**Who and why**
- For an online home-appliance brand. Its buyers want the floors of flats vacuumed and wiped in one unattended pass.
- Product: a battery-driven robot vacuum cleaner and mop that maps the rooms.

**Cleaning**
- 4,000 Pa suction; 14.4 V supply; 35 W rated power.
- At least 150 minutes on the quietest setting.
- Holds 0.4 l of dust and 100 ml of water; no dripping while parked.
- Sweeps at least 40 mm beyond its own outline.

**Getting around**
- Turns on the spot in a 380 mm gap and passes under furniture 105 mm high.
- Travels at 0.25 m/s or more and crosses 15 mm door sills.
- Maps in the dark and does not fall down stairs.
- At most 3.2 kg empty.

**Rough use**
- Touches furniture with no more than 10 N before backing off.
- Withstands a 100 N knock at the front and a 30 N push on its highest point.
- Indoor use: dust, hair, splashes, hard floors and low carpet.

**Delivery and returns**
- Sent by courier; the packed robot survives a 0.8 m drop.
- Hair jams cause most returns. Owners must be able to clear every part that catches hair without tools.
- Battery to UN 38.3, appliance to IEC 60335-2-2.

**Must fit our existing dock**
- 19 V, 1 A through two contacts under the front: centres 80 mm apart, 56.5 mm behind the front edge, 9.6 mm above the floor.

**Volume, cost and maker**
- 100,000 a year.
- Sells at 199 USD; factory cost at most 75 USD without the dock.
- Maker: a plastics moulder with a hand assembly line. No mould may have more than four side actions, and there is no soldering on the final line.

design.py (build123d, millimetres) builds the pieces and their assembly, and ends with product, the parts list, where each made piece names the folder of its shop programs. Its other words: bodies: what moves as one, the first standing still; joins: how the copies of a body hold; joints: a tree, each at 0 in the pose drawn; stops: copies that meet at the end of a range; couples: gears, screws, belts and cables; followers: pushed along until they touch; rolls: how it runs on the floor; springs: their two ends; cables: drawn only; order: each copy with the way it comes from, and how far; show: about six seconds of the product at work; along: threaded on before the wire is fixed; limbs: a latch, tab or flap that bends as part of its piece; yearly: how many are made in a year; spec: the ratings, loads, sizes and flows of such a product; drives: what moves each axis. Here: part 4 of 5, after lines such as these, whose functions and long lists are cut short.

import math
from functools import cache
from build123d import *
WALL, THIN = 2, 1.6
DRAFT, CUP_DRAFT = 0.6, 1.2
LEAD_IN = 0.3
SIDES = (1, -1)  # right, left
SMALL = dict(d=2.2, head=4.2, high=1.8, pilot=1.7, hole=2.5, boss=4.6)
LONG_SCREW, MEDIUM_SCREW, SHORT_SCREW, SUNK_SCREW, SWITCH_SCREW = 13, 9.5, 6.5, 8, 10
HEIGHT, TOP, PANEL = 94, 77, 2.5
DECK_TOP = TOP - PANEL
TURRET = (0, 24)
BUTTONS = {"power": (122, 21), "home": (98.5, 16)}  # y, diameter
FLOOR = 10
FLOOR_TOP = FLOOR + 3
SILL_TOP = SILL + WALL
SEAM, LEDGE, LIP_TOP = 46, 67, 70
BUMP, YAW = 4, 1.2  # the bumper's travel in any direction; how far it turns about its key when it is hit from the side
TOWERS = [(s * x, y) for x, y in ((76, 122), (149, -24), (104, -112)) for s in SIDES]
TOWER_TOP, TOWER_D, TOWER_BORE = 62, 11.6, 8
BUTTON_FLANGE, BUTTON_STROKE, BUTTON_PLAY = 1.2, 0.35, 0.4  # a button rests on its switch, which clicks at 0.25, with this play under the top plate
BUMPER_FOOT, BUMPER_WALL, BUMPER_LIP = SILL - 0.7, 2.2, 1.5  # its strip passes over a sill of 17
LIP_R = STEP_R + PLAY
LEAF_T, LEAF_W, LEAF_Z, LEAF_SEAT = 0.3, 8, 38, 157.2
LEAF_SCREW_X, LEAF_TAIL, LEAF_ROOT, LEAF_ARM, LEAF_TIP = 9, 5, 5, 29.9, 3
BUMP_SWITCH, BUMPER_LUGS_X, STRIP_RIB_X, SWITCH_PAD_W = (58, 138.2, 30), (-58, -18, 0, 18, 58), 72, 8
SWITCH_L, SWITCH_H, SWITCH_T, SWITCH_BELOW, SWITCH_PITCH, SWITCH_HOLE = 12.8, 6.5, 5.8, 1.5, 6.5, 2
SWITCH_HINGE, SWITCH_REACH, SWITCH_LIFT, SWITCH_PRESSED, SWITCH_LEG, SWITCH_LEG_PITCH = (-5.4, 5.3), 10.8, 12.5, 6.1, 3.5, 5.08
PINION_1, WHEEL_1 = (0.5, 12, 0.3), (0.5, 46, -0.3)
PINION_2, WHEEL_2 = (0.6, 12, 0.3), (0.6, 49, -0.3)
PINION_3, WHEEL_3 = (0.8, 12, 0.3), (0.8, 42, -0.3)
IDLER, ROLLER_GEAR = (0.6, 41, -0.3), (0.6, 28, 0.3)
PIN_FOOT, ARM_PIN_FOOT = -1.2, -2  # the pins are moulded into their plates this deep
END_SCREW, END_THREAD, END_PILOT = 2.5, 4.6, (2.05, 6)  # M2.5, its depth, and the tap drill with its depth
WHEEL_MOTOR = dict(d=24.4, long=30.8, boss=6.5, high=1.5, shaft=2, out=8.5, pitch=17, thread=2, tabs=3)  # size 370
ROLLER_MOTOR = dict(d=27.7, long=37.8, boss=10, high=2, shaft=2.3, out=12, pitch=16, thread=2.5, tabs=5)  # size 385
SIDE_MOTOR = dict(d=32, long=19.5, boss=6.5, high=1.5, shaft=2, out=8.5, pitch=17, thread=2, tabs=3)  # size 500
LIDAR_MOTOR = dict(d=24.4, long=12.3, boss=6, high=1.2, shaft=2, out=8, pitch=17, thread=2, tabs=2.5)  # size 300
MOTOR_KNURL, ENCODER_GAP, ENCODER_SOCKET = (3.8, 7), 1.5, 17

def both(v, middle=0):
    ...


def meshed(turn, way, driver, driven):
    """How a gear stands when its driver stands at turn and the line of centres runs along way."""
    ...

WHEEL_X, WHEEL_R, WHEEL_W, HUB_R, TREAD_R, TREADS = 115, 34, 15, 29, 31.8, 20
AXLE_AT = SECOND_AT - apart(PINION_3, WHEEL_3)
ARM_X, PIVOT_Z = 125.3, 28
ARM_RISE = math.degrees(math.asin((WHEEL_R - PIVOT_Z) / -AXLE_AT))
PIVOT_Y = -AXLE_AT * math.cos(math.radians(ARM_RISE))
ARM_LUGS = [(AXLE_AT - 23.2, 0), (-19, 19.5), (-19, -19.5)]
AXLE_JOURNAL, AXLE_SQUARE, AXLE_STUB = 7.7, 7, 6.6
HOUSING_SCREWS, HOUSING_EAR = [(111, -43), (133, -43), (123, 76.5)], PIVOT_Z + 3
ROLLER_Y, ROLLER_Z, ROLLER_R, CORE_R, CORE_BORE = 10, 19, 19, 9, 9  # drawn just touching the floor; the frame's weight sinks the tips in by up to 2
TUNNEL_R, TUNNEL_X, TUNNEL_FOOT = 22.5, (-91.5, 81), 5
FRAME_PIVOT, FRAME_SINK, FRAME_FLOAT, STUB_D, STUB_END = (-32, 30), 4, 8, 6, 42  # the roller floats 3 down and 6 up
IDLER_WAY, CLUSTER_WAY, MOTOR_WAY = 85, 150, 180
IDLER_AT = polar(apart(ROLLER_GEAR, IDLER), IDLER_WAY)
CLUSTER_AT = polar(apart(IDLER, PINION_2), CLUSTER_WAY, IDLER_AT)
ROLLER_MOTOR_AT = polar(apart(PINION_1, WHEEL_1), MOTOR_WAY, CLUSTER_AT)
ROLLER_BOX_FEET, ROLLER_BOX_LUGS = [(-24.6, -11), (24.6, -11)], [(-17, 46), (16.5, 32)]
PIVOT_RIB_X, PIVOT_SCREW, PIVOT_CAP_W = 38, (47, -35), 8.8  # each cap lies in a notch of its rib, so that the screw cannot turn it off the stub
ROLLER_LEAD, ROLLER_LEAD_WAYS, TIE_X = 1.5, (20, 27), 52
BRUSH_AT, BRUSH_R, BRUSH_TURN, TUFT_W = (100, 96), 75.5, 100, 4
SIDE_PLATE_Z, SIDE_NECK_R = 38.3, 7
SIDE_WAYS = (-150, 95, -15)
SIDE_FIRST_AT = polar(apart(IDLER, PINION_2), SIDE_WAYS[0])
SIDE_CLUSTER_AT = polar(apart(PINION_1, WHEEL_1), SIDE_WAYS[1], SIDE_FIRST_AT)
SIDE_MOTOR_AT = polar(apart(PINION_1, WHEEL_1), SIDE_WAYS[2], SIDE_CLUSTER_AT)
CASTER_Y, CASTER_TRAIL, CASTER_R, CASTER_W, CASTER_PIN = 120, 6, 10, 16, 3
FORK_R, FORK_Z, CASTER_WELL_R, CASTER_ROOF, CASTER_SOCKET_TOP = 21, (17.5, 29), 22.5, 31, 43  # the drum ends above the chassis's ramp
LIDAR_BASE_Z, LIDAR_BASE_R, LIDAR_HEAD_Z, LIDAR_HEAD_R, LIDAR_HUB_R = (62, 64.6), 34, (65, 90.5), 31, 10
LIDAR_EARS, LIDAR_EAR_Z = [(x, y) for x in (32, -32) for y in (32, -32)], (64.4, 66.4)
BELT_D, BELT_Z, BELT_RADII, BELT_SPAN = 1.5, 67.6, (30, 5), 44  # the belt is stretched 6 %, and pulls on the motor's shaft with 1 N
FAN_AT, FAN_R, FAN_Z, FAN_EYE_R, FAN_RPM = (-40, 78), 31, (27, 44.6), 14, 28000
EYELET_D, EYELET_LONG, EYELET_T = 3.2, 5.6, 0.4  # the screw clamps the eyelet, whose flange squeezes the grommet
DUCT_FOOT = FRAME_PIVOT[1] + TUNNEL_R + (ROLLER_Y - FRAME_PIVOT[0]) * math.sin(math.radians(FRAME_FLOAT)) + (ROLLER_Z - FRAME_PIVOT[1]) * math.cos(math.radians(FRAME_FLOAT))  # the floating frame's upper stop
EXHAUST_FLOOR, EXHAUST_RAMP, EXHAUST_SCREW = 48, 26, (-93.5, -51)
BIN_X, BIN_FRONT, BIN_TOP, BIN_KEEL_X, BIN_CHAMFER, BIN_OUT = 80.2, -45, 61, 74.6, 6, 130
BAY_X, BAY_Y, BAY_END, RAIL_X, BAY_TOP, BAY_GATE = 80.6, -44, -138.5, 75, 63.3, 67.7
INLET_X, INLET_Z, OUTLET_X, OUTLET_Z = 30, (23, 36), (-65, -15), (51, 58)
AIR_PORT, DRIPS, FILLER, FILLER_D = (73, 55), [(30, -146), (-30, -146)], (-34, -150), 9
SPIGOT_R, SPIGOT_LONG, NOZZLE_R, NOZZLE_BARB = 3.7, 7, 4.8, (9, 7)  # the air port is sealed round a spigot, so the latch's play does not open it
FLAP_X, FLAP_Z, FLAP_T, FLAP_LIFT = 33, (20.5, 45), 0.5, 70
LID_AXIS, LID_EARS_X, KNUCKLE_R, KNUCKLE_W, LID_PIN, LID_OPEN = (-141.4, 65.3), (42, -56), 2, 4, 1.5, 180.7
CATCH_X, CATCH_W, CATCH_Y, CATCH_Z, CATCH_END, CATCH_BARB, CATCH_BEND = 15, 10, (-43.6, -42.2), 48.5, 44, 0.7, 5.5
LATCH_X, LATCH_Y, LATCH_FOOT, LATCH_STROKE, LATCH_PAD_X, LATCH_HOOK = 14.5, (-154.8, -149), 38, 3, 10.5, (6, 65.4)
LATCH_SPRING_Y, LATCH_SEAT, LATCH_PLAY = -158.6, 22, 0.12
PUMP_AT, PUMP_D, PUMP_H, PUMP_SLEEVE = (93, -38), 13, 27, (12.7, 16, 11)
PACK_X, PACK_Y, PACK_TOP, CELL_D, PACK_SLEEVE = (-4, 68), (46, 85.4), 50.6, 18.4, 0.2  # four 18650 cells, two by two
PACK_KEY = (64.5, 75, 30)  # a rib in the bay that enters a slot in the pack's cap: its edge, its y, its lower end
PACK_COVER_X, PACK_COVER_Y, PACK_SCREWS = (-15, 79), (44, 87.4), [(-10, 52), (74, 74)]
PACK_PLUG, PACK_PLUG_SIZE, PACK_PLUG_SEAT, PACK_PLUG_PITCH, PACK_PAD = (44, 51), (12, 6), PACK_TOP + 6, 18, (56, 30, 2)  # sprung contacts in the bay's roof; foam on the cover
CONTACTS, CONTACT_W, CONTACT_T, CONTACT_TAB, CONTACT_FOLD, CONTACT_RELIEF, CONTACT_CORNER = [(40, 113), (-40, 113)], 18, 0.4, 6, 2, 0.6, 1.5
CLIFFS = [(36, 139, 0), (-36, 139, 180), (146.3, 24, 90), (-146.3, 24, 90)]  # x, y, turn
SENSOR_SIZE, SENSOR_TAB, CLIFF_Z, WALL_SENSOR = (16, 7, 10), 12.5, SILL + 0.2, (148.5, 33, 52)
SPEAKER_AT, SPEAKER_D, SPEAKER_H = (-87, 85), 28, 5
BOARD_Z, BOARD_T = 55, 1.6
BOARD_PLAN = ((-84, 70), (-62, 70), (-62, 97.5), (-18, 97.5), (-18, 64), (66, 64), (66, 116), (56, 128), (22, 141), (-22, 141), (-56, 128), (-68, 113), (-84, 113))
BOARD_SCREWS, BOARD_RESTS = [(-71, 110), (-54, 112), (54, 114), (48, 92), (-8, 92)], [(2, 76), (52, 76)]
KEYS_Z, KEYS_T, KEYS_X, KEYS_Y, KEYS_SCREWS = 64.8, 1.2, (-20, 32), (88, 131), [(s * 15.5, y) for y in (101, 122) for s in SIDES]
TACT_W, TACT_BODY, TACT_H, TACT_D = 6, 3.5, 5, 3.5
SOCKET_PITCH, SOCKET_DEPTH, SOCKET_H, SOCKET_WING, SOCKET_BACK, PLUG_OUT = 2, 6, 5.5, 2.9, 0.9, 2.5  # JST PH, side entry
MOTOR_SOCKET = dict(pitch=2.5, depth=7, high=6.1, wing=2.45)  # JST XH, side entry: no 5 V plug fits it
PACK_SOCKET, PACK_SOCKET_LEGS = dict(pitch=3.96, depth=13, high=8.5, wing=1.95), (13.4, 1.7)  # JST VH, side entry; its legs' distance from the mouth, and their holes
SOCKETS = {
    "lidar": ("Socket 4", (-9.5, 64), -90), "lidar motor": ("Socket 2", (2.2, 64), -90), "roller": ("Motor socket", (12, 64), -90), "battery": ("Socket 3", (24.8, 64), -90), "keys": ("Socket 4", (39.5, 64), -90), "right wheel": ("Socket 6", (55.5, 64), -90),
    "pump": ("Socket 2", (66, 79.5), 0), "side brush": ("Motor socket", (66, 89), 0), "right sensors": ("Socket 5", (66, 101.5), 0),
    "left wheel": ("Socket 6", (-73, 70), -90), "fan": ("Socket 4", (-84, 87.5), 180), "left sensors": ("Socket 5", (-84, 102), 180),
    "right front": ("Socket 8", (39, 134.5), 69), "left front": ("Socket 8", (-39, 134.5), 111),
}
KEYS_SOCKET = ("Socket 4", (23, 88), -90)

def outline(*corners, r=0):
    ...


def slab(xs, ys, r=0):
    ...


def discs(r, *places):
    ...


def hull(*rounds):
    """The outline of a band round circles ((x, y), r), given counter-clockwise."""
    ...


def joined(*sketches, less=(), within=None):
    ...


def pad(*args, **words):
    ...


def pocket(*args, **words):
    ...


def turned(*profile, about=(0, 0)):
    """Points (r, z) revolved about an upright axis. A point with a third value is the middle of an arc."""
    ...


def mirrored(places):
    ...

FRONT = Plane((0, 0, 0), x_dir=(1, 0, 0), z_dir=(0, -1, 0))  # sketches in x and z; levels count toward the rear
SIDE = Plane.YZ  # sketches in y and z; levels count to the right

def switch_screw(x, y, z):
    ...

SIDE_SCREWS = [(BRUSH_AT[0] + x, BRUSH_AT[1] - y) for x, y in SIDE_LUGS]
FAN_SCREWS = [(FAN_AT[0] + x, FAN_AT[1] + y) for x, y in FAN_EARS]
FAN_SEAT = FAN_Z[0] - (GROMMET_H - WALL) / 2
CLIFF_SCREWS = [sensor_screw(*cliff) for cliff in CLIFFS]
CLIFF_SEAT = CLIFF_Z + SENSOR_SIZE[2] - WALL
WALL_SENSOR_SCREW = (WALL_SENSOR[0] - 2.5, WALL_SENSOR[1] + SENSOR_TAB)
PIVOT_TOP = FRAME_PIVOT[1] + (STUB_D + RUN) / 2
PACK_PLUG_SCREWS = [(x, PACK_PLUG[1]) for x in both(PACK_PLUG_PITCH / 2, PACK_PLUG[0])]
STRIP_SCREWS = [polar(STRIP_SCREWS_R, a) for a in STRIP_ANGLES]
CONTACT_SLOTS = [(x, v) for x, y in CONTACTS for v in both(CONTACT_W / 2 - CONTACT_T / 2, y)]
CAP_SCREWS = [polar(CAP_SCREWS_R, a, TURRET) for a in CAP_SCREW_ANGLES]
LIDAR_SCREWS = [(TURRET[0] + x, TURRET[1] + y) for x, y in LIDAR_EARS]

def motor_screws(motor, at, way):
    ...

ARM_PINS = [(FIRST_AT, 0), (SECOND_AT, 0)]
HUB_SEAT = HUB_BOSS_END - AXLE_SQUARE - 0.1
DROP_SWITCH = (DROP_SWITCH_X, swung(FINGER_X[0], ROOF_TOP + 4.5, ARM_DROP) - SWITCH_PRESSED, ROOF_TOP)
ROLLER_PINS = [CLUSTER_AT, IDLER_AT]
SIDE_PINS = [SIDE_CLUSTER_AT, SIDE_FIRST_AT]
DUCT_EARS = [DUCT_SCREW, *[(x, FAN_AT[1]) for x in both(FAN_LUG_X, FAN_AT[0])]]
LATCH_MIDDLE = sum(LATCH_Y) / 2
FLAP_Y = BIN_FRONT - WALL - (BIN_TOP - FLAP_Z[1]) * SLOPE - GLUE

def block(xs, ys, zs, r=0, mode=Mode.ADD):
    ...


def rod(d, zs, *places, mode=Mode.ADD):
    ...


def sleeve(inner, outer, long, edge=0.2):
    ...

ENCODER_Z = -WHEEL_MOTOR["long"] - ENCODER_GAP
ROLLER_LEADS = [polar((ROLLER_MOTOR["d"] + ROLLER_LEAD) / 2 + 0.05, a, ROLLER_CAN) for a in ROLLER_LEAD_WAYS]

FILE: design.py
def make_pump():
    r = PUMP_D / 2
    with BuildPart() as pump:
        add(turned((0, 0), (r - LEAD_IN, 0), (r, LEAD_IN), (r, 12), (r - 0.4, 12), (r - 0.4, 16), (r, 16), (r, PUMP_H), (1.3, PUMP_H), (1.3, PUMP_H + 4), (0, PUMP_H + 4)))
        block((r - 1, r + 1.5), both(1.5), (13, 15))  # terminals
    return pump.part


def make_pump_sleeve():
    return sleeve(*PUMP_SLEEVE)


def make_air_nozzle():
    """An elbow that sits in the bay's wall; a funnel leads the container's spigot into its sealing bead."""
    r, groove, (out, at) = SPIGOT_R, NOZZLE_R + 0.15, NOZZLE_BARB
    with BuildPart() as nozzle:
        add(turned((r + 0.7, 0.4), (groove + 1, 0.4), (groove + 1, -0.4), (groove, -0.4), (groove, -2.4), (groove + 1, -2.4), (groove + 1, -3.4), (groove, -3.4), (groove, -9.4), (0, -9.4),
                   (0, -8.2), (r + 0.15, -8.2), (r + 0.15, -4.2), (r - 0.3, -3.7), (r - 0.3, -3.1), (r + 0.15, -2.2)))
        pad(discs(1.3, (0, -at)), r + 0.5, out, taper=0, plane=SIDE)
        pocket(discs(0.6, (0, -at)), 0, out, taper=0, plane=SIDE)
    return nozzle.part


def make_battery():
    (x0, x1), y, half = PACK_X, sum(PACK_Y) / 2, CELL_D + PACK_SLEEVE
    z = PACK_TOP - half
    with BuildPart() as pack:
        pad(joined(discs(CELL_D / 2 + PACK_SLEEVE, *[(u, v) for u in both(CELL_D / 2, y) for v in both(CELL_D / 2, z)]), slab(both(half - 3, y), both(half - 3, z))), x0 + 0.6, x1 - 4.4, taper=0, plane=SIDE)
        pad(slab(both(half - 0.2, y), both(half - 0.2, z), 8), x1 - 4.4, x1 - 0.6, taper=0, plane=SIDE)  # cap over the protection board
        block((PACK_KEY[0] - 0.6, x1), both(1.8, PACK_KEY[1]), (PACK_KEY[2] - 1, PACK_TOP), mode=Mode.SUBTRACT)
        block(both(PACK_PLUG_SIZE[0] / 2, PACK_PLUG[0]), (PACK_PLUG[1] - 2, PACK_PLUG[1] + 4), (PACK_TOP - 5, PACK_TOP))  # contact pads
    return pack.part


def make_battery_contacts():
    """Drawn with its plungers pressed in by the pack."""
    (long, wide), ears = PACK_PLUG_SIZE, [(x, 0) for x in both(PACK_PLUG_PITCH / 2)]
    with BuildPart() as connector:
        block(both(long / 2), both(wide / 2), (PACK_TOP + 0.8, PACK_PLUG_SEAT))
        pad(joined(hull(*[(at, wide / 2) for at in ears]), less=[discs(SMALL["hole"] / 2, *ears)]), PACK_PLUG_SEAT, PACK_PLUG_SEAT + WALL, taper=0)
        rod(1.5, (PACK_TOP, PACK_TOP + 0.8), (0, 0), *[(x, 0) for x in both(3.5)])
        block(both(4), (-wide / 2 - 2, -wide / 2), (PACK_TOP + 3.4, PACK_TOP + 5.4))  # solder cups
    return connector.part


def sensor(facing_down):
    (long, wide, high), screw = SENSOR_SIZE, (-SENSOR_TAB, 0) if facing_down else (SENSOR_TAB, 2.5)
    tab = high - WALL if facing_down else 0
    with BuildPart() as module:
        block(both(long / 2), both(wide / 2), (0, high), 1)
        pad(joined(hull((screw, 2.8), ((screw[0] * 0.45, 0), 3)), less=[discs(SMALL["hole"] / 2, screw)]), tab, tab + WALL, taper=0)
        for x in both(3.6):  # emitter and receiver
            if facing_down:
                rod(4, (0, 1), (x, 0), mode=Mode.SUBTRACT)
            else:
                pocket(discs(2, (x, high / 2)), wide / 2, wide / 2 - 1, taper=0, plane=FRONT)
        if facing_down:
            block(both(4), both(2), (high, high + 3))  # socket and plug
        else:
            block((long / 2, long / 2 + 2), (0, 3.4), (5, high - 1))
    return module.part


def make_cliff_sensor():
    return sensor(True)


def make_wall_sensor():
    return sensor(False)


def make_speaker():
    r = SPEAKER_D / 2
    with BuildPart() as speaker:
        add(turned((0, 1.2), (r - 2, 0.4), (r - 2, 0), (r, 0), (r, 1.4), (r - 3, 3.2), (6.75, 3.2), (6.75, SPEAKER_H), (0, SPEAKER_H)))
        block((-11, -7.5), both(4), (3, 3.8))  # solder pads
    return speaker.part


def make_switch_case():
    top = SWITCH_H - SWITCH_BELOW
    with BuildPart() as case:
        block(both(SWITCH_L / 2), (-SWITCH_BELOW, top), (0, SWITCH_T), 0.4)
        rod(SWITCH_HOLE, (0, SWITCH_T), *[(x, 0) for x in both(SWITCH_PITCH / 2)], mode=Mode.SUBTRACT)
        rod(1.3, both(1.7, SWITCH_T / 2), SWITCH_HINGE, mode=Mode.SUBTRACT)
        for x in (0, *both(SWITCH_LEG_PITCH)):
            block(both(0.25, x), (-SWITCH_BELOW, -SWITCH_BELOW - SWITCH_LEG), both(0.6, SWITCH_T / 2))
    return case.part


def make_switch_lever():
    with BuildPart() as lever:
        with Locations(Location(SWITCH_HINGE, SWITCH_LIFT)):
            rod(1.2, both(1.6, SWITCH_T / 2))
            block((0, SWITCH_REACH), both(0.15), both(1.6, SWITCH_T / 2))
    return lever.part


def make_tact_body():
    with BuildPart() as body:
        block(both(TACT_W / 2), both(TACT_W / 2), (0, TACT_BODY))
        for y in both(2.25):
            block(both(4.5), both(0.35, y), (0, 0.3))
        rod(TACT_D + 0.06, (TACT_BODY, TACT_BODY - 1.5 - BUTTON_STROKE), mode=Mode.SUBTRACT)
    return body.part


def make_tact_plunger():
    with BuildPart() as plunger:
        rod(TACT_D, (TACT_BODY - 1.5, TACT_H))
    return plunger.part


def socket(ways, pitch=SOCKET_PITCH, depth=SOCKET_DEPTH, high=SOCKET_H, wing=SOCKET_WING):
    """A keyed side-entry socket with its plug in; the mouth is at the origin and faces +x."""
    half = pitch * (ways - 1) / 2
    with BuildPart() as header:
        block((-depth, 0), both(half + wing), (0, high))
        block((0, PLUG_OUT), both(half + wing - 1), (0.6, high - 0.6))
        block((-3, 0), both(half), (high - 0.6, high), mode=Mode.SUBTRACT)  # keyway
        for k in range(ways):
            block((-depth - 2.2, -depth), both(0.25, pitch * k - half), (0, 0.5))
    return header.part


def make_socket_2():
    return socket(2)


def make_socket_4():
    return socket(4)


def make_socket_3():
    return socket(3, **PACK_SOCKET)


def make_motor_socket():
    return socket(2, **MOTOR_SOCKET)


def make_socket_5():
    return socket(5)


def make_socket_6():
    return socket(6)


def make_socket_8():
    return socket(8)


# ---- Boards
def make_main_board():
    (x, y), (back, hole) = SOCKETS["battery"][1], PACK_SOCKET_LEGS
    legs = [(u, y + SOCKET_BACK + back) for u in (x, *both(PACK_SOCKET["pitch"], x))]
    with BuildPart() as board:
        pad(joined(outline(*BOARD_PLAN, r=1.5), less=[discs(SMALL["hole"] / 2, *BOARD_SCREWS), discs(hole / 2, *legs)]), 0, BOARD_T, taper=0)
    return board.part


def make_key_board():
    with BuildPart() as board:
        pad(joined(slab(KEYS_X, KEYS_Y, 1.5), less=[discs(SMALL["hole"] / 2, *KEYS_SCREWS)]), 0, KEYS_T, taper=0)
    return board.part


# ---- Where the copies stand
FLIP = Rot(180, 0, 0)
ALONG_X = lambda x, y, z: Plane((x, y, z), x_dir=(0, 1, 0), z_dir=(1, 0, 0)).location
REARWARD = lambda x, y, z: Plane((x, y, z), x_dir=(1, 0, 0), z_dir=(0, -1, 0)).location
ARM = {s: ALONG_X(s * ARM_X, PIVOT_Y, PIVOT_Z) * Rot(0, 0, -ARM_RISE) for s in SIDES}
ROLLER_BOX = ALONG_X(TUNNEL_X[1] + WALL, ROLLER_Y, ROLLER_Z)
ROLLER_AXIS = Pos(0, ROLLER_Y, ROLLER_Z)
SIDE_BOX = Pos(*BRUSH_AT, SIDE_PLATE_Z) * FLIP
BRUSH = Pos(*BRUSH_AT) * Rot(0, 0, BRUSH_TURN)
LIDAR = Pos(*TURRET)
LIDAR_MOTOR_AT = (TURRET[0], TURRET[1] - BELT_SPAN)
CASTER_AXLE = (0, CASTER_Y - CASTER_TRAIL, CASTER_R)
FLAP = REARWARD(0, FLAP_Y, FLAP_Z[1]) * Rot(-DRAFT, 0, 0) * Pos(0, -FLAP_Z[1])
AXLE = (AXLE_AT, 0)
BOARD_TOP, KEYS_TOP = BOARD_Z + BOARD_T, KEYS_Z + KEYS_T


def put(frame, at, z, turn=0, flip=False):
    return frame * Pos(*at, z) * Rot(0, 0, turn) * Rot(180 * flip, 0, 0)


def on_arms(at, z, turn=0, flip=False):
    """The right copy's place, then the left one's."""
    return [put(ARM[s], at, s * z, turn, flip != (s < 0)) for s in SIDES]


def upright(z, *places):
    return [Pos(*at, z) for at in places]


def inverted(z, *places):
    return [Pos(*at, z) * FLIP for at in places]


def per_arm(places, z, flip=False):
    return [on_arms(at, z, 0, flip)[k] for k in (0, 1) for at in places]


FIRST_TURN = meshed(0, 180, PINION_1, WHEEL_1)
SECOND_TURN = meshed(FIRST_TURN, 180, PINION_2, WHEEL_2)
AXLE_TURN = meshed(SECOND_TURN, 180, PINION_3, WHEEL_3)
IDLER_TURN = meshed(0, IDLER_WAY, ROLLER_GEAR, IDLER)
CLUSTER_TURN = meshed(IDLER_TURN, CLUSTER_WAY, IDLER, PINION_2)
SIDE_FIRST_TURN = meshed(-BRUSH_TURN, SIDE_WAYS[0], IDLER, PINION_2)
SIDE_CLUSTER_TURN = meshed(SIDE_FIRST_TURN, SIDE_WAYS[1], WHEEL_1, PINION_1)
ROLLER_MOTOR_PLACE = put(ROLLER_BOX, ROLLER_MOTOR_AT, -WALL, MOTOR_WAY + 90)
SIDE_MOTOR_PLACE = put(SIDE_BOX, SIDE_MOTOR_AT, -WALL, SIDE_WAYS[2] + 90)
LIDAR_MOTOR_PLACE = Pos(*LIDAR_MOTOR_AT, LIDAR_BASE_Z[0])
ENCODERS = on_arms((0, 0), ENCODER_Z - WALL, 90)
SWITCHES = [Pos(s * x, y, z + SWITCH_T * (s < 0)) * Rot(0, 90 - 90 * s, 0) for x, y, z in (BUMP_SWITCH, DROP_SWITCH) for s in SIDES]
LEAVES = [Plane((s * LEAF_SCREW_X, LEAF_SEAT, LEAF_Z), x_dir=(s, 0, 0), z_dir=(0, 1, 0)).location for s in SIDES]
TACTS = upright(KEYS_TOP, *[(0, y) for y, d in BUTTONS.values()])
SPEAKER = Pos(*SPEAKER_AT, FLOOR_TOP + 1) * Rot(0, 0, -135)
HEADERS = {name: (kind, Pos(*at, BOARD_TOP) * Rot(0, 0, way) * Pos(-SOCKET_BACK, 0)) for name, (kind, at, way) in SOCKETS.items()}
HEADERS["key board"] = (KEYS_SOCKET[0], Pos(*KEYS_SOCKET[1], KEYS_TOP) * Rot(0, 0, KEYS_SOCKET[2]) * Pos(-SOCKET_BACK, 0))

# fasteners by kind and by the work they do
FASTENERS = {
    "Large screw": {"shell": inverted(TOWER_TOP - WALL, *TOWERS), "housings": upright(HOUSING_EAR, *mirrored(HOUSING_SCREWS)), "pivots": upright(PIVOT_TOP + WALL, *mirrored([PIVOT_SCREW]))},
    "Long screw": {"side box": upright(SIDE_PLATE_Z + WALL, *SIDE_SCREWS)},
    "Switch screw": {"switches": [Pos(*switch_screw(s * x, y, z), z + SWITCH_T) for x, y, z in (BUMP_SWITCH, DROP_SWITCH) for s in SIDES]},
    "Small screw": {"arms": per_arm(ARM_LUGS, WALL), "roller box": [put(ROLLER_BOX, at, WALL) for at in ROLLER_BOX_LUGS], "cliffs": upright(CLIFF_SEAT + WALL, *CLIFF_SCREWS),
                    "wall sensor": upright(WALL_SENSOR[2] + WALL, WALL_SENSOR_SCREW), "leaves": [leaf * Pos(0, 0, LEAF_T) for leaf in LEAVES], "duct": upright(DUCT_FOOT + WALL, *DUCT_EARS),
                    "exhaust": upright(EXHAUST_FLOOR + THIN, EXHAUST_SCREW), "board": upright(BOARD_TOP, *BOARD_SCREWS), "keys": inverted(KEYS_Z, *KEYS_SCREWS), "lidar": inverted(LIDAR_EAR_Z[0], *LIDAR_SCREWS),
                    "contacts": upright(PACK_PLUG_SEAT + WALL, *PACK_PLUG_SCREWS)},
    "Medium screw": {"roller feet": [put(ROLLER_BOX, at, WALL) for at in ROLLER_BOX_FEET]},
    "Fan screw": {"fan": upright(FAN_SEAT + EYELET_LONG + EYELET_T, *FAN_SCREWS)},
    "Sunk screw": {"cap": upright(DECK_TOP, *CAP_SCREWS), "strip": inverted(BUMPER_FOOT - WALL, *STRIP_SCREWS), "battery": inverted(FLOOR, *PACK_SCREWS)},
    "M2 screw": {"wheel motors": per_arm(motor_screws(WHEEL_MOTOR, (0, 0), 0), 0), "side motor": [put(SIDE_BOX, at, 0) for at in motor_screws(SIDE_MOTOR, SIDE_MOTOR_AT, SIDE_WAYS[2])],
                 "lidar motor": upright(LIDAR_BASE_Z[0] + WALL, *motor_screws(LIDAR_MOTOR, LIDAR_MOTOR_AT, 90))},
    "M25 screw": {"hubs": on_arms(AXLE, WHEEL_X - ARM_X + HUB_SEAT - 1.3, 0, True),
                  "roller motor": [put(ROLLER_BOX, at, 0) for at in motor_screws(ROLLER_MOTOR, ROLLER_MOTOR_AT, MOTOR_WAY)]},
    "Gear pin": {"arm pins": per_arm(ARM_PINS, ARM_PIN_FOOT), "roller pins": [put(ROLLER_BOX, at, PIN_FOOT) for at in ROLLER_PINS]},
    "Long gear pin": {"side pins": [put(SIDE_BOX, at, PIN_FOOT) for at in SIDE_PINS]},
    **{piece: {f"{name} socket": [place] for name, (kind, place) in HEADERS.items() if kind == piece} for piece, _ in HEADERS.values()},
}


def each(make, spots):
    piece = make()
    return [spot * piece for spot in spots]


def places(kind):
    return [place for group in FASTENERS[kind].values() for place in group]


def fix(work, side=None):
    """The names of the fasteners that do this work; side 1 or 2 takes the right or the left half of them."""
    for kind, groups in FASTENERS.items():
        uses = [use for use, group in groups.items() for _ in group]
        if names := [f"{kind}-{k + 1}" for k, use in enumerate(uses) if use == work]:
            return names[(side - 1) * len(names) // 2:side * len(names) // 2] if side else names


def header(name):
    return fix(f"{name} socket")[0]


def copies(name, *numbers):
    return [f"{name}-{k}" for k in numbers]


def point(place, x=0.0, y=0.0, z=0.0):
    return [round(v, 3) for v in (place * Pos(x, y, z)).position]


def plug(name, across=0.0, out=0.0):
    return point(HEADERS[name][1], PLUG_OUT + out, across, SOCKET_H / 2)


def terminal(place, motor, s, out=0.0):
    return point(place, 0, s * motor["d"] * 0.33, -motor["long"] - motor["tabs"] - out)


def lead(d, colour, *corners, end="frame", riding=1):
    """A cable along straight runs, bent round each corner; so many of its last points ride on the body named."""
    spots = [Vector(*c) for c in corners]
    ways = [(b - a).normalized() for a, b in zip(spots, spots[1:])]
    through = [(spots[0], ways[0])]
    for at, a, b in zip(spots[1:], ways, ways[1:]):
        back = 3.4 * d * math.tan(math.radians(a.get_angle(b)) / 2)
        through += [(at - a * back, a), (at + b * back, b)]
    through.append((spots[-1], ways[-1]))
    through = [t for t, after in zip(through, through[1:]) if (after[0] - t[0]).length > 0.5 or t is through[0]] + through[-1:]
    if end != "frame":
        del through[-riding - 1]
    return {"d": d, "finish": colour, "through": [[end if k >= len(through) - riding else "frame", [round(v, 2) for v in at], [round(v, 3) for v in way]] for k, (at, way) in enumerate(through)]}


def twin(d, colours, *corners, end="frame"):
    """Two leads side by side, level where they leave their plug. A bundle of signal cores counts as one lead."""
    spots = [Vector(*c) for c in corners]
    ways = [(b - a).normalized() for a, b in zip(spots, spots[1:])]
    beside = ways[0].cross(Vector(0, 0, 1)).normalized() * d * 0.55
    shifts = [beside]
    for a, b in zip(ways, ways[1:]):
        share = beside.dot(b) / (1 + a.dot(b))
        shifts.append(beside - a * share)
        beside -= (a + b) * share
    return [lead(d, colour, *[at + shift * s for at, shift in zip(spots, [*shifts, beside])], end=end) for s, colour in zip(SIDES, colours)]


def at_height(spot, z):
    return (*spot[:2], z)


def harness():
    level, red, black, yellow, white, blue = BOARD_TOP + SOCKET_H / 2, *[f"{c} plastic" for c in ("red", "black", "yellow", "white", "blue")]
    lane_z = LEDGE - WALL - 1.2  # over the side motor, under the shell's step
    # motors, switches, plates, pump and speaker come to the line with their leads soldered on
    cables = [
        *[lead(d, colour, plug("battery", v), (plug("battery")[0] + v, 36 + v, level), (PACK_PLUG[0] - v, 36 + v, PACK_TOP + 4.4), (PACK_PLUG[0] - v, PACK_PLUG[1] - 5, PACK_TOP + 4.4))
          for d, colour, v in ((2, red, -1.6), (1, white, 0), (2, black, 1.6))],
        # these two and the lidar motor's leads lie in loops, so that they can be plugged in with the upper shell lifted
        *twin(1.4, (yellow, black), plug("lidar"), plug("lidar", 0, 6), (-17, 42, 52.5), (-17, 6, 52.5), (8, 6, 54), (8, 47, 55.5), (plug("lidar")[0], 47, level), (plug("lidar")[0], TURRET[1] + 12, level)),
        *twin(1.1, (white, black), plug("keys"), plug("keys", 0, 5), at_height(plug("keys", 0, 5), 66.6), (62, 70, 66.4), (62, 108, 66.4), (44, 108, 66.4), (44, 77, 66.4), plug("key board", 0, 9), plug("key board")),
        *twin(1.5, (red, black), plug("fan"), plug("fan", 0, 7), at_height(plug("fan", 0, 7), 24.5), (-75, FAN_AT[1], 24.5), (FAN_AT[0] - 22, FAN_AT[1], 24.5)),
        *twin(1, (red, black), plug("pump"), plug("pump", 0, 7), (100.6, 62, level), (100.6, PUMP_AT[1], level), (100.6, PUMP_AT[1], FLOOR_TOP + 15)),
        *twin(1, (white, black), plug("left front", 6), plug("left front", 6, 5.5), at_height(plug("left front", 6, 5.5), 44), (-62, 117, 42), (*point(SPEAKER, -9.5)[:2], 40), point(SPEAKER, -9.5, 0, 3.8)),
        *twin(1, (blue, black), plug("right sensors", 4), plug("right sensors", 4, 6), (86, 106, lane_z), (119, 90, lane_z), (138, 68, 61), (146.5, 48, 59), (146.5, WALL_SENSOR[1] + SENSOR_SIZE[0] / 2 + 2, 59)),
        {"d": 3.4, "finish": "clear", "through": [["frame", [*PUMP_AT, FLOOR_TOP + PUMP_H + 4], [0, 0, 1]], ["frame", [AIR_PORT[0] + NOZZLE_BARB[0], BAY_Y + NOZZLE_BARB[1], AIR_PORT[1]], [-1, 0, 0]]]},  # air hose
    ]
    for k, s in enumerate(SIDES):
        side, colour = ("right", "left")[k], (red, black)[k]
        motor, front, sensors = point(ENCODERS[k], ENCODER_SOCKET - 2, 0, -3.2), f"{side} front", f"{side} sensors"
        above = point(ENCODERS[k], ENCODER_SOCKET + 14.5, 0, -3.2)
        cliff, plate = CLIFFS[k], CONTACT_SLOTS[2 * k + 1]
        down = lambda across: [plug(front, s * across), plug(front, s * across, 5.5), at_height(plug(front, s * across, 5.5), 47)]
        lidar, roller, brush = terminal(LIDAR_MOTOR_PLACE, LIDAR_MOTOR, s), terminal(ROLLER_MOTOR_PLACE, ROLLER_MOTOR, s), terminal(SIDE_MOTOR_PLACE, SIDE_MOTOR, s, -0.9)
        cables += [
            *twin(1.7, (red, yellow), plug(f"{side} wheel"), (plug(f"{side} wheel")[0], (53, 58)[k], level), at_height(above, level), motor, end=f"{side} arm"),
            *twin(1, (white, black), *down(2), (*cliff[:2], 40), (*cliff[:2], CLIFF_Z + SENSOR_SIZE[2] + 3)),
            lead(1.4, colour, *down(6), (s * 34, 130, 36), (plate[0], plate[1] - 2, 26), (plate[0], plate[1] - 2, FLOOR_TOP + CONTACT_T)),
            *twin(1, (white, black), plug(sensors, s), plug(sensors, s, 6), (s * 99, 97, lane_z), (s * 118, 87.5, lane_z), (s * 136.5, 66, 61), (s * 143.2, 46, 59), (s * 143.2, 22, 59), (s * 145.5, 22, 40), (s * 145.5, 22, CLIFF_Z + SENSOR_SIZE[2] + 3)),
            lead(1.1, colour, plug("lidar motor", s), (4 + s, 28, level), (32 - s, 14 - s, 52), (32 - s, lidar[1], lidar[2] + 0.9), (lidar[0] + 1.2, lidar[1], lidar[2] + 0.9)),
            lead(ROLLER_LEAD, colour, plug("roller", s), (12 + s, 29 + s, level), (66 + s, 24 + s, level), (66 + s, *ROLLER_LEADS[k]), (roller[0] + 2, *ROLLER_LEADS[k]), (roller[0] + 2, roller[1], roller[2] + 0.3), end="brush frame", riding=4),
            lead(1.2, colour, plug("side brush", -s), plug("side brush", -s, 4), (80, plug("side brush")[1] + 2 - 3 * s, brush[2]), brush),
        ]
        for n, core in enumerate((blue, black)):  # to the common and the closing leg of each switch
            bump, drop = [point(SWITCHES[k + m], (n - 1) * SWITCH_LEG_PITCH, -SWITCH_BELOW - SWITCH_LEG + tip, SWITCH_T / 2) for m, tip in ((0, 1), (2, 0))]
            lane, turn = s * (106 - 1.2 * n), drop[1] - 3.6 - n
            cables += [
                lead(1, core, *down(-2 - 1.5 * n), (bump[0] - s * 6, bump[1] - 1, 42 + n), (bump[0] - s * 1, bump[1], 39 + n), at_height(bump, bump[2] + 0.6)),
                lead(1, core, plug(sensors, -s * (2 + 1.2 * n)), plug(sensors, -s * (2 + 1.2 * n), 6), ((88, -97)[k], 80 - 1.5 * n, lane_z), (lane, 62, 61), (lane, turn, drop[2]), (drop[0], turn, drop[2]), drop),
            ]
    return cables


def moulded(folder, material="ABS", finish="#26262b plastic", **more):
    return {"folder": folder, "material": material, "finish": finish, **more}


def unit(name, material, finish, grams, **more):
    return {"bought": name, "material": material, "finish": finish, "grams": grams, **more}


def motor_pieces(name, sold_as, motor, grams):
    sold_as += ", shaft end knurled"
    holes = [{"male": False, "d": motor["thread"], "pitch": 0.4 if motor["thread"] == 2 else 0.45, "from": [x, 0, 0], "to": [x, 0, -3]} for x in both(motor["pitch"] / 2)]
    return {name: unit(sold_as, "steel", "zinc steel", grams, threads=holes), f"{name} shaft": unit(sold_as, "steel", "steel", round(0.07 * motor["shaft"] ** 2 * (1 + 3 * (motor is WHEEL_MOTOR)), 2))}


def end_thread(square, journal):
    return [{"male": False, "d": END_SCREW, "pitch": 0.45, "from": [0, 0, -square - journal], "to": [0, 0, END_THREAD - square - journal]}]


def hinge(name, on, at, axis, **more):
    return {"name": name, "type": "hinge", "on": on, "moves": name, "at": list(at), "axis": list(axis), **more}


def slide(name, on, at, axis, travel, start=0, **more):
    return {"name": name, "type": "slide", "on": on, "moves": name, "at": list(at), "axis": list(axis), "range": [start, travel], **more}


def mesh(follows, drive, gear, by_gear, copy, by_copy):
    return {"follows": follows, "drive": drive, "ratio": -by_gear[1] / gear[1], "between": [copy, by_copy]}


def step(names, way=(0, 0, 1), travel=80, **more):
    return {"put": [names] if isinstance(names, str) else names, "from": list(way), "travel": travel, **more}

UP, DOWN, RIGHT, LEFT, AHEAD, BEHIND = (0, 0, 1), (0, 0, -1), (1, 0, 0), (-1, 0, 0), (0, 1, 0), (0, -1, 0)
PLATE_GREY, RIM_GREY, WHITE, BLACK = "#37363c plastic", "#55545f plastic", "white plastic", "black plastic"
FAN = f"brushless motor with centrifugal fan 14.4 V 22 W, {FAN_RPM:,} rpm, 4000 Pa, with driver and tachometer"
SCANNER = "360 degree laser distance sensor 5 V 1 W, with bearing, inductive supply and speed barrier"
MICROSWITCH, TACT = "lever microswitch 12.8 x 6.5 x 5.8, 3 A, 0.8 N", "SMD tact switch 6 x 6, 5 high, 1.6 N"

PIECES = {
    "Chassis": moulded("chassis"), "Upper shell": moulded("upper_shell", finish=RIM_GREY), "Top plate": moulded("top_plate", "PC-ABS", PLATE_GREY),
    "Turret cap": moulded("turret_cap", "PC-ABS", PLATE_GREY), "Power button": moulded("power_button", finish=PLATE_GREY), "Home button": moulded("home_button", finish=PLATE_GREY),
    "Bumper": moulded("bumper", "PC-ABS", RIM_GREY), "Bumper strip": moulded("bumper_strip"), "Buffer band": moulded("buffer_band", "rubber EPDM", "black rubber"),
    "Wall window": moulded("wall_window", "PC", BLACK), "Dock window": moulded("dock_window", "PC", BLACK), "Bumper leaf": moulded("bumper_leaf", "stainless spring steel 301", "stainless steel", flexible=True),
    "Battery cover": moulded("battery_cover"), "Charging plate": moulded("charging_plate", "brass C260", "nickel", set=True),
    "Right arm plate": moulded("right_arm_plate"), "Left arm plate": moulded("left_arm_plate"), "Right arm cover": moulded("right_arm_cover", "PA6-GF30"), "Left arm cover": moulded("left_arm_cover", "PA6-GF30"),
    "Right wheel housing": moulded("right_wheel_housing"), "Left wheel housing": moulded("left_wheel_housing"),
    "Motor pinion": moulded("motor_pinion", "acetal (POM)", WHITE), "Roller pinion": moulded("roller_pinion", "acetal (POM)", WHITE), "First cluster": moulded("first_cluster", "PA6", "#e8dfc4 plastic"),
    "Second cluster": moulded("second_cluster", "acetal (POM)", WHITE), "Side cluster": moulded("side_cluster", "acetal (POM)", WHITE), "Wheel gear": moulded("wheel_gear", "PA6", "#e8dfc4 plastic"),
    "Brush gear": moulded("brush_gear", "acetal (POM)", WHITE), "Idler gear": moulded("idler_gear", "acetal (POM)", WHITE), "Roller gear": moulded("roller_gear", "PA6", "#e8dfc4 plastic"),
    "Wheel axle": moulded("wheel_axle", "cold-heading steel C10C", "zinc steel", threads=end_thread(AXLE_SQUARE, AXLE_JOURNAL)),
    "Brush shaft": moulded("brush_shaft", "cold-heading steel C10C", "zinc steel"),
    "Wheel hub": moulded("wheel_hub"), "Tyre": moulded("tyre", "TPE", "dark grey rubber"), "Suspension spring": moulded("suspension_spring", "spring steel", "steel"),
    "Brush frame": moulded("brush_frame"), "Roller gear plate": moulded("roller_gear_plate", "acetal (POM)"), "Roller gear cover": moulded("roller_gear_cover", "acetal (POM)"), "Pivot cap": moulded("pivot_cap", "acetal (POM)", WHITE),
    "Roller core": moulded("roller_core"), "Drive plug": moulded("drive_plug"), "Idle plug": moulded("idle_plug"), "End cap": moulded("end_cap", "acetal (POM)", "grey plastic"),
    "Roller blade": moulded("roller_blade", "rubber NBR", "#c8481e rubber"), "Bristle row": unit("nylon strip brush with a 4 mm T-back, 156 long", "nylon", BLACK, 2.5),
    "Roller guard": moulded("roller_guard", finish="#4a4a52 plastic"), "Scraper": moulded("scraper", "rubber NBR", "black rubber"),
    "Side gear plate": moulded("side_gear_plate"), "Side gear case": moulded("side_gear_case", "acetal (POM)"), "Brush hub": moulded("brush_hub", "TPU", BLACK),
    "Tuft": unit("nylon bristle tuft 4 x 55", "nylon", BLACK, 0.25, flexible=True),
    "Caster fork": moulded("caster_fork", "acetal (POM)", BLACK), "Caster roller": moulded("caster_roller", "acetal (POM)", WHITE), "Caster stem": moulded("caster_stem", "cold-heading steel C10C", "zinc steel"),
    "Intake duct": moulded("intake_duct", finish="light grey plastic"), "Duct lid": moulded("duct_lid", finish="light grey plastic"), "Exhaust duct": moulded("exhaust_duct", finish="light grey plastic"),
    "Inlet gasket": moulded("inlet_gasket", "foam", "black foam"), "Outlet gasket": moulded("outlet_gasket", "foam", "black foam"), "Fan gasket": moulded("fan_gasket", "foam", "black foam"),
    "Container": moulded("container", finish="clear"), "Tank cover": moulded("tank_cover", finish="clear"), "Dust lid": moulded("dust_lid", finish="clear"), "Filter holder": moulded("filter_holder", finish="grey plastic"),
    "Fill plug": moulded("fill_plug", "silicone", "blue rubber"), "Latch": moulded("latch", finish=PLATE_GREY), "Latch spring": moulded("latch_spring", "stainless steel 304", "stainless steel"),
    "Dust lip": moulded("dust_lip", "rubber EPDM", "grey rubber"), "Filter lip": moulded("filter_lip", "rubber EPDM", "grey rubber"), "Filter seal": moulded("filter_seal", "foam", "black foam"),
    "Inlet flap": moulded("inlet_flap", "rubber EPDM", "grey rubber"),
    "Slit valve": unit("silicone cross-slit valve for a 2.6 mm hole, opens at 1.5 kPa", "silicone", "blue rubber", 0.04),
    "Peg bush": unit("EPDM rubber bush 6.6 x 10 x 4", "rubber EPDM", "grey rubber", 0.2), "Pump sleeve": unit("silicone sleeve 12.7 x 16 x 11", "silicone", "grey rubber", 0.9),
    "Cable tie": unit("nylon cable tie 2.5 x 140", "nylon", WHITE, 0.3, flexible=True),
    "Mop plate": moulded("mop_plate"), "Mop cloth": moulded("mop_cloth", "felt", "#8f9bab felt"),
    "Main board": moulded("main_board", "FR4", "green"), "Key board": moulded("key_board", "FR4", "green"),
    **motor_pieces("Wheel motor", "brushed DC can motor RK-370, 12 V, 6000 rpm, 8 mN m, double shaft", WHEEL_MOTOR, 51),
    **motor_pieces("Roller motor", "brushed DC can motor RS-385, 12 V, 9500 rpm, 8 mN m", ROLLER_MOTOR, 75.2),
    **motor_pieces("Side motor", "brushed DC can motor RF-500, 12 V, 9000 rpm, 2 mN m", SIDE_MOTOR, 45),
    **motor_pieces("Lidar motor", "brushed DC can motor RF-300, 6 V, 5000 rpm, 0.6 mN m", LIDAR_MOTOR, 21.6),
    "Encoder board": unit("two-channel Hall encoder board for a 370 motor, 3.3 V", "FR4", "green", 2.5), "Encoder magnet": unit("12-pole ferrite encoder disc 12 x 2.5", "ferrite", "black", 1.3),
    "Lidar base": unit(SCANNER, "ABS", BLACK, 75), "Lidar head": unit(SCANNER, "ABS", "#3c3f44 plastic", 72), "Lidar pulley": moulded("lidar_pulley", "acetal (POM)", WHITE),
    "Lidar belt": unit("round drive belt 1.5 mm, endless, 200 long, NBR 70 Shore A", "rubber NBR", "black rubber", 0.43, flexible=True),
    "Fan case": unit(FAN, "PC-ABS", BLACK, 118), "Impeller": unit(FAN, "PA6-GF30", "grey plastic", 22), "Fan grommet": unit("anti-vibration grommet 7 x 6", "rubber", "black rubber", 0.2),
    "Fan eyelet": unit("flanged brass spacer 2.4 x 3.2 x 6", "brass C260", "brass", 0.25),
    "Filter": unit("pleated H12 filter cassette 111 x 51 x 10 with pull tab, washable", "paper", "white", 18), "Mop tape": unit("hook-and-loop tape 20 x 170, both halves", "fabric", "black fabric", 1.5),
    "Pump": unit("micro diaphragm air pump 5 V 0.5 W", "steel", "zinc steel", 12), "Air nozzle": unit("silicone elbow socket for a 7 mm spigot", "silicone", "grey rubber", 0.6),
    "Battery": unit("lithium-ion pack 4S1P 18650, 14.4 V 3200 mAh, with protection board, thermistor and contact pads", "steel", "blue plastic", 210),
    "Battery contacts": unit("spring-plunger battery connector, 3 ways, 10 A, 1.2 mm stroke", "PA6", BLACK, 1.5), "Battery pad": moulded("battery_pad", "foam", "black foam"),
    "Cliff sensor": unit("infrared cliff sensor module 3.3 V with PC window", "PC", "#30202a plastic", 2), "Wall sensor": unit("infrared wall sensor module 3.3 V", "PC", "#30202a plastic", 2),
    "Speaker": unit("voice loudspeaker 28 mm, 8 ohm, 0.5 W", "zinc steel", "zinc steel", 5.5),
    "Switch case": unit(MICROSWITCH, "pbt", BLACK, 0.5), "Switch lever": unit(MICROSWITCH, "stainless steel 301", "stainless steel", 0.1),
    "Tact body": unit(TACT, "pa6", BLACK, 0.25), "Tact plunger": unit(TACT, "pom", "grey plastic", 0.03),
    **{f"Socket {n}": unit(f"JST PH side-entry socket with its plug, {n} ways, 2 A", "PA6", "#efe8d2 plastic", 0.2 * n) for n in (2, 4, 5, 6, 8)},
    "Motor socket": unit("JST XH side-entry socket with its plug, 2 ways, 3 A", "PA6", "#efe8d2 plastic", 0.6), "Socket 3": unit("JST VH side-entry socket with its plug, 3 ways, 10 A", "PA6", "#efe8d2 plastic", 2.2),
    "Axle bush": unit("sintered bronze bush 6 x 10 x 6", "sintered bronze", "bronze", 2), "Stub bush": unit("sintered bronze bush 4 x 8 x 4", "sintered bronze", "bronze", 1),
    "Side bush": unit("sintered bronze bush 6 x 10 x 10", "sintered bronze", "bronze", 3.3),
    "Bearing inner ring": {"bought": "BEARING 684"}, "Bearing outer ring": {"bought": "BEARING 684"}, "Stem clip": unit("split wire grip ring 4.7 x 0.45 for a 4 mm caster stem", "spring steel", "steel", 0.02, flexible=True),
    "Gear pin": {"bought": "ISO2338 2x14"}, "Long gear pin": {"bought": "ISO2338 2x16"}, "Pivot pin": {"bought": "ISO2338 4x8"}, "Roller pin": {"bought": "ISO2338 4x12"},
    "Caster axle": unit("steel pin 3 x 28", "steel", "steel", 1.55), "Caster bush": unit("EPDM rubber bush 2.7 x 7 x 2.5", "rubber EPDM", "black rubber", 0.1), "Lid pin": unit("stainless pin 1.5 x 8, knurled at one end", "stainless steel 304", "stainless steel", 0.11),
    "Switch screw": unit("pan-head thread-forming screw 1.8 x 10", "steel", "zinc steel", 0.2, threads=[{"male": True, "d": 1.8, "pitch": -0.8, "from": [0, 0, 0], "to": [0, 0, -SWITCH_SCREW]}]),
    "Large screw": {"bought": "TAPPING 2.9x9.5"}, "Long screw": {"bought": "TAPPING 2.9x13"}, "Small screw": {"bought": "TAPPING 2.2x6.5"}, "Medium screw": {"bought": "TAPPING 2.2x9.5"}, "Fan screw": {"bought": "TAPPING 2.2x13"},
    "Sunk screw": unit("countersunk thread-forming screw 2.2 x 8", "steel", "blackened steel", 0.2, threads=[{"male": True, "d": 2.2, "pitch": -0.99, "from": [0, 0, -1.2], "to": [0, 0, -SUNK_SCREW]}]),
    "M2 screw": {"bought": "ISO7045 M2x4 with locking patch"}, "M25 screw": {"bought": "ISO7045 M2.5x5 with locking patch"},
}

BODIES = {
    "frame": ["Chassis-1"],
    "bumper": ["Bumper-1", "Bumper strip-1", "Buffer band-1", "Wall window-1", "Dock window-1", *fix("strip")],
    "power button": ["Power button-1"], "home button": ["Home button-1"], "power key": ["Tact plunger-1"], "home key": ["Tact plunger-2"],
    "brush frame": ["Brush frame-1", "Roller gear plate-1", "Roller gear cover-1", "Roller motor-1", "End cap-1", "Bearing outer ring-1", "Roller guard-1", "Scraper-1", "Inlet gasket-1", "Cable tie-1",
                    *fix("roller box"), *fix("roller feet"), *fix("roller motor"), *fix("roller pins")],
    "roller": ["Roller gear-1", "Roller core-1", "Drive plug-1", "Idle plug-1", "Roller pin-1", "Bearing inner ring-1", *copies("Roller blade", 1, 2), *copies("Bristle row", 1, 2)],
    "roller idler": ["Idler gear-1"], "roller cluster": ["First cluster-3"], "roller rotor": ["Roller motor shaft-1", "Roller pinion-1"],
    "side brush": ["Brush shaft-1", "Brush gear-1", "Brush hub-1", *copies("Tuft", 1, 2, 3)],
    "side second": ["First cluster-4"], "side first": ["Side cluster-1"], "side rotor": ["Side motor shaft-1", "Motor pinion-3"],
    "caster swivel": ["Caster fork-1", "Caster stem-1", "Stem clip-1", "Caster axle-1", "Caster bush-1"], "caster roller": ["Caster roller-1"],
    "lidar": ["Lidar head-1"], "lidar rotor": ["Lidar motor shaft-1", "Lidar pulley-1"], "fan": ["Impeller-1"],
    "container": ["Container-1", "Tank cover-1", "Fill plug-1", "Inlet flap-1", "Filter holder-1", "Filter-1", "Latch spring-1", "Mop plate-1", "Mop cloth-1", *copies("Mop tape", 1, 2),
                  "Filter seal-1", *copies("Slit valve", 1, 2, 3), *copies("Peg bush", 1, 2), *copies("Lid pin", 1, 2)],
    "lid": ["Dust lid-1", "Dust lip-1", "Filter lip-1"],
    "latch": ["Latch-1"],
}
JOINS = [
    ["Pump-1", "Pump sleeve-1", "press"], ["Pump sleeve-1", "Chassis-1", "press"], ["Speaker-1", "Chassis-1", "glue"], ["Air nozzle-1", "Chassis-1", "press"], ["Battery pad-1", "Battery cover-1", "glue"],
    *[[name, "Chassis-1", "stake"] for name in copies("Charging plate", 1, 2)],  # their tabs are folded over the floor, not peened
    ["Top plate-1", "Upper shell-1", "snap"], ["Buffer band-1", "Bumper-1", "glue"], *[[name, "Bumper-1", "glue"] for name in ("Wall window-1", "Dock window-1")],
    ["Duct lid-1", "Intake duct-1", "weld"], ["Outlet gasket-1", "Intake duct-1", "glue"], ["Fan gasket-1", "Fan case-1", "glue"], ["Inlet gasket-1", "Brush frame-1", "glue"],
    *[[header(name), "Main board-1", "solder"] for name in SOCKETS], *[[name, "Key board-1", "solder"] for name in (header("key board"), "Tact body-1", "Tact body-2")],
    ["Lidar pulley-1", "Lidar motor shaft-1", "press"], ["Roller pinion-1", "Roller motor shaft-1", "press"], ["Motor pinion-3", "Side motor shaft-1", "press"],
    *[["Roller gear plate-1", pin, "overmould"] for pin in fix("roller pins")], *[["Side gear plate-1", pin, "overmould"] for pin in fix("side pins")],
    ["Drive plug-1", "Roller core-1", "glue"], ["Idle plug-1", "Roller core-1", "glue"], ["Idle plug-1", "Roller pin-1", "overmould"], ["Bearing outer ring-1", "End cap-1", "press"],
    ["Bearing inner ring-1", "Roller pin-1", "press"],  # the m6 pin is 0.01 tight in the ring; both are drawn at 4
    ["Roller guard-1", "Brush frame-1", "snap"], ["Scraper-1", "Roller guard-1", "glue"],
    ["Side bush-1", "Side gear case-1", "press"], ["Brush gear-1", "Brush shaft-1", "overmould"], ["Brush hub-1", "Brush shaft-1", "snap"], *[["Brush hub-1", tuft, "overmould"] for tuft in copies("Tuft", 1, 2, 3)],
    ["Caster fork-1", "Caster stem-1", "overmould"], ["Caster bush-1", "Caster fork-1", "press"], ["Caster axle-1", "Caster bush-1", "press"], ["Stem clip-1", "Caster stem-1", "snap"],
    ["Tank cover-1", "Container-1", "weld"], ["Fill plug-1", "Tank cover-1", "press"], ["Filter holder-1", "Container-1", "glue"], *[[valve, "Container-1", "press"] for valve in copies("Slit valve", 1, 2, 3)],
    ["Inlet flap-1", "Filter holder-1", "glue"], *[[pin, "Tank cover-1", "press"] for pin in copies("Lid pin", 1, 2)],
    # filter and mop come off by hand: each is held by the grip of its soft seal or bush
    ["Dust lip-1", "Dust lid-1", "glue"], ["Filter lip-1", "Dust lid-1", "glue"], ["Filter seal-1", "Filter-1", "glue"], ["Filter seal-1", "Filter holder-1", "press"],
    *[[bush, name, how] for bush in copies("Peg bush", 1, 2) for name, how in (("Container-1", "glue"), ("Mop plate-1", "press"))], ["Cable tie-1", "Roller motor-1", "tie"],
    # the tape's hook half is glued to the plate and its loop half sewn to the cloth; the two halves peel apart
    *[[tape, name, how] for tape in copies("Mop tape", 1, 2) for name, how in (("Mop plate-1", "glue"), ("Mop cloth-1", "sew"))],
]
JOINTS = [
    # a hit from the side turns it about its key, so that only the switch on that side closes
    {"name": "bumper", "type": "turn-slide", "on": "frame", "moves": "bumper", "at": [0, LIP_R, LEDGE], "axis": list(BEHIND), "about": list(UP), "range": {"slide": [0, BUMP], "turn": [-YAW, YAW]}, "after": {"bumper.slide": 2.3}},
    *[slide(f"{name} {part}", "frame", (0, y, TOP), DOWN, BUTTON_STROKE, start) for name, (y, d) in BUTTONS.items() for part, start in (("button", -BUTTON_PLAY), ("key", 0))],
    hinge("brush frame", "frame", (0, *FRAME_PIVOT), RIGHT, range=[-FRAME_SINK, FRAME_FLOAT], holds_by="load", lifted=True),  # it rides on the floor by its own weight
    *[hinge(name, "brush frame", point(ROLLER_BOX, *at), LEFT) for name, at in (("roller", (0, 0)), ("roller idler", IDLER_AT), ("roller cluster", CLUSTER_AT), ("roller rotor", ROLLER_MOTOR_AT))],
    *[hinge(name, "frame", point(SIDE_BOX, *at), UP) for name, at in (("side brush", (0, 0)), ("side second", SIDE_FIRST_AT), ("side first", SIDE_CLUSTER_AT), ("side rotor", SIDE_MOTOR_AT))],
    hinge("caster swivel", "frame", (0, CASTER_Y, CASTER_ROOF), UP), hinge("caster roller", "caster swivel", CASTER_AXLE, LEFT),
    hinge("lidar", "frame", (*TURRET, BELT_Z), UP), hinge("lidar rotor", "frame", (*LIDAR_MOTOR_AT, BELT_Z), UP), hinge("fan", "frame", (*FAN_AT, FAN_Z[0]), UP),
    slide("container", "frame", (0, BIN_FRONT, SILL_TOP), BEHIND, BIN_OUT, comes_out=True, after={"latch": LATCH_STROKE}),
    slide("latch", "container", (0, LATCH_MIDDLE, BIN_TOP), DOWN, LATCH_STROKE),
    hinge("lid", "container", (0, *LID_AXIS), RIGHT, range=[0, LID_OPEN], holds_by=["Dust lid-1", "Container-1"], after={"latch": LATCH_STROKE, "container": BIN_OUT, "lid catch": CATCH_BEND}),
]
LIMBS = [
    {"name": "lid catch", "of": "Dust lid-1", "box": [[CATCH_X - CATCH_W, BIN_FRONT, CATCH_END - 1], [CATCH_X + CATCH_W, CATCH_Y[1] + 4, BIN_TOP - 1]], "at": [CATCH_X, sum(CATCH_Y) / 2, BIN_TOP - 1], "axis": list(RIGHT), "range": [0, CATCH_BEND]},
    {"name": "flap", "of": "Inlet flap-1", "box": [[-FLAP_X - 1, FLAP_Z[0] - 1, -1], [FLAP_X + 1, INLET_Z[1] + 1, 1]], "at": point(FLAP, 0, INLET_Z[1] + 1, FLAP_T / 2), "axis": list(LEFT), "range": [0, FLAP_LIFT]},
]
STOPS = [("bumper.slide", 0, "Bumper-1", "Upper shell-1"), ("bumper.slide", BUMP, "Bumper-1", "Upper shell-1"), ("brush frame", -FRAME_SINK, "Brush frame-1", "Chassis-1"), ("brush frame", FRAME_FLOAT, "Brush frame-1", "Intake duct-1"),
         ("latch", 0, "Latch-1", "Tank cover-1"), ("latch", LATCH_STROKE, "Latch-1", "Container-1"), ("lid", 0, "Dust lid-1", "Container-1"), ("lid", LID_OPEN, "Dust lid-1", "Tank cover-1"),
         *[(f"{name} button", at, f"{name.title()} button-1", stop) for name in BUTTONS for at, stop in ((-BUTTON_PLAY, "Top plate-1"), (BUTTON_STROKE, "Upper shell-1"))]]
COUPLES = [
    mesh("roller idler", "roller", IDLER, ROLLER_GEAR, "Idler gear-1", "Roller gear-1"), mesh("roller cluster", "roller idler", PINION_2, IDLER, "First cluster-3", "Idler gear-1"),
    mesh("roller rotor", "roller cluster", PINION_1, WHEEL_1, "Roller pinion-1", "First cluster-3"),
    mesh("side second", "side brush", PINION_2, IDLER, "First cluster-4", "Brush gear-1"), mesh("side first", "side second", PINION_1, WHEEL_1, "Side cluster-1", "First cluster-4"),
    mesh("side rotor", "side first", PINION_1, WHEEL_1, "Motor pinion-3", "Side cluster-1"),
    {"follows": "lidar rotor", "drive": "lidar", "between": ["Lidar pulley-1", "Lidar head-1"], "belt": "Lidar belt-1"},
]
FOLLOWERS = [{"joint": f"{name} key", "between": [f"Tact plunger-{k}", f"{name.title()} button-1"], "toward": -1} for k, name in enumerate(BUTTONS, 1)]
SPRINGS = [{"copy": "Latch spring-1", "from": ["container", [0, LATCH_SPRING_Y, LATCH_SEAT]], "to": ["latch", [0, LATCH_SPRING_Y, LATCH_FOOT]]}]
# ratings at the joint: the motor's torque through the gears, at 0.9 a stage
DRIVES = [
    {"joint": "roller", "by": ["Roller motor-1", "Roller motor shaft-1"], "rated": 0.052, "peak": 0.16, "speed": 6300},
    {"joint": "side brush", "by": ["Side motor-1", "Side motor shaft-1"], "rated": 0.05, "peak": 0.15, "speed": 1050},
    {"joint": "lidar", "by": ["Lidar motor-1", "Lidar motor shaft-1"], "rated": 0.003, "peak": 0.012, "speed": 1800},
    {"joint": "fan", "by": ["Fan case-1", "Impeller-1"], "rated": 0.006, "peak": 0.012, "speed": 6 * FAN_RPM},
]
WHEEL_STEPS = []
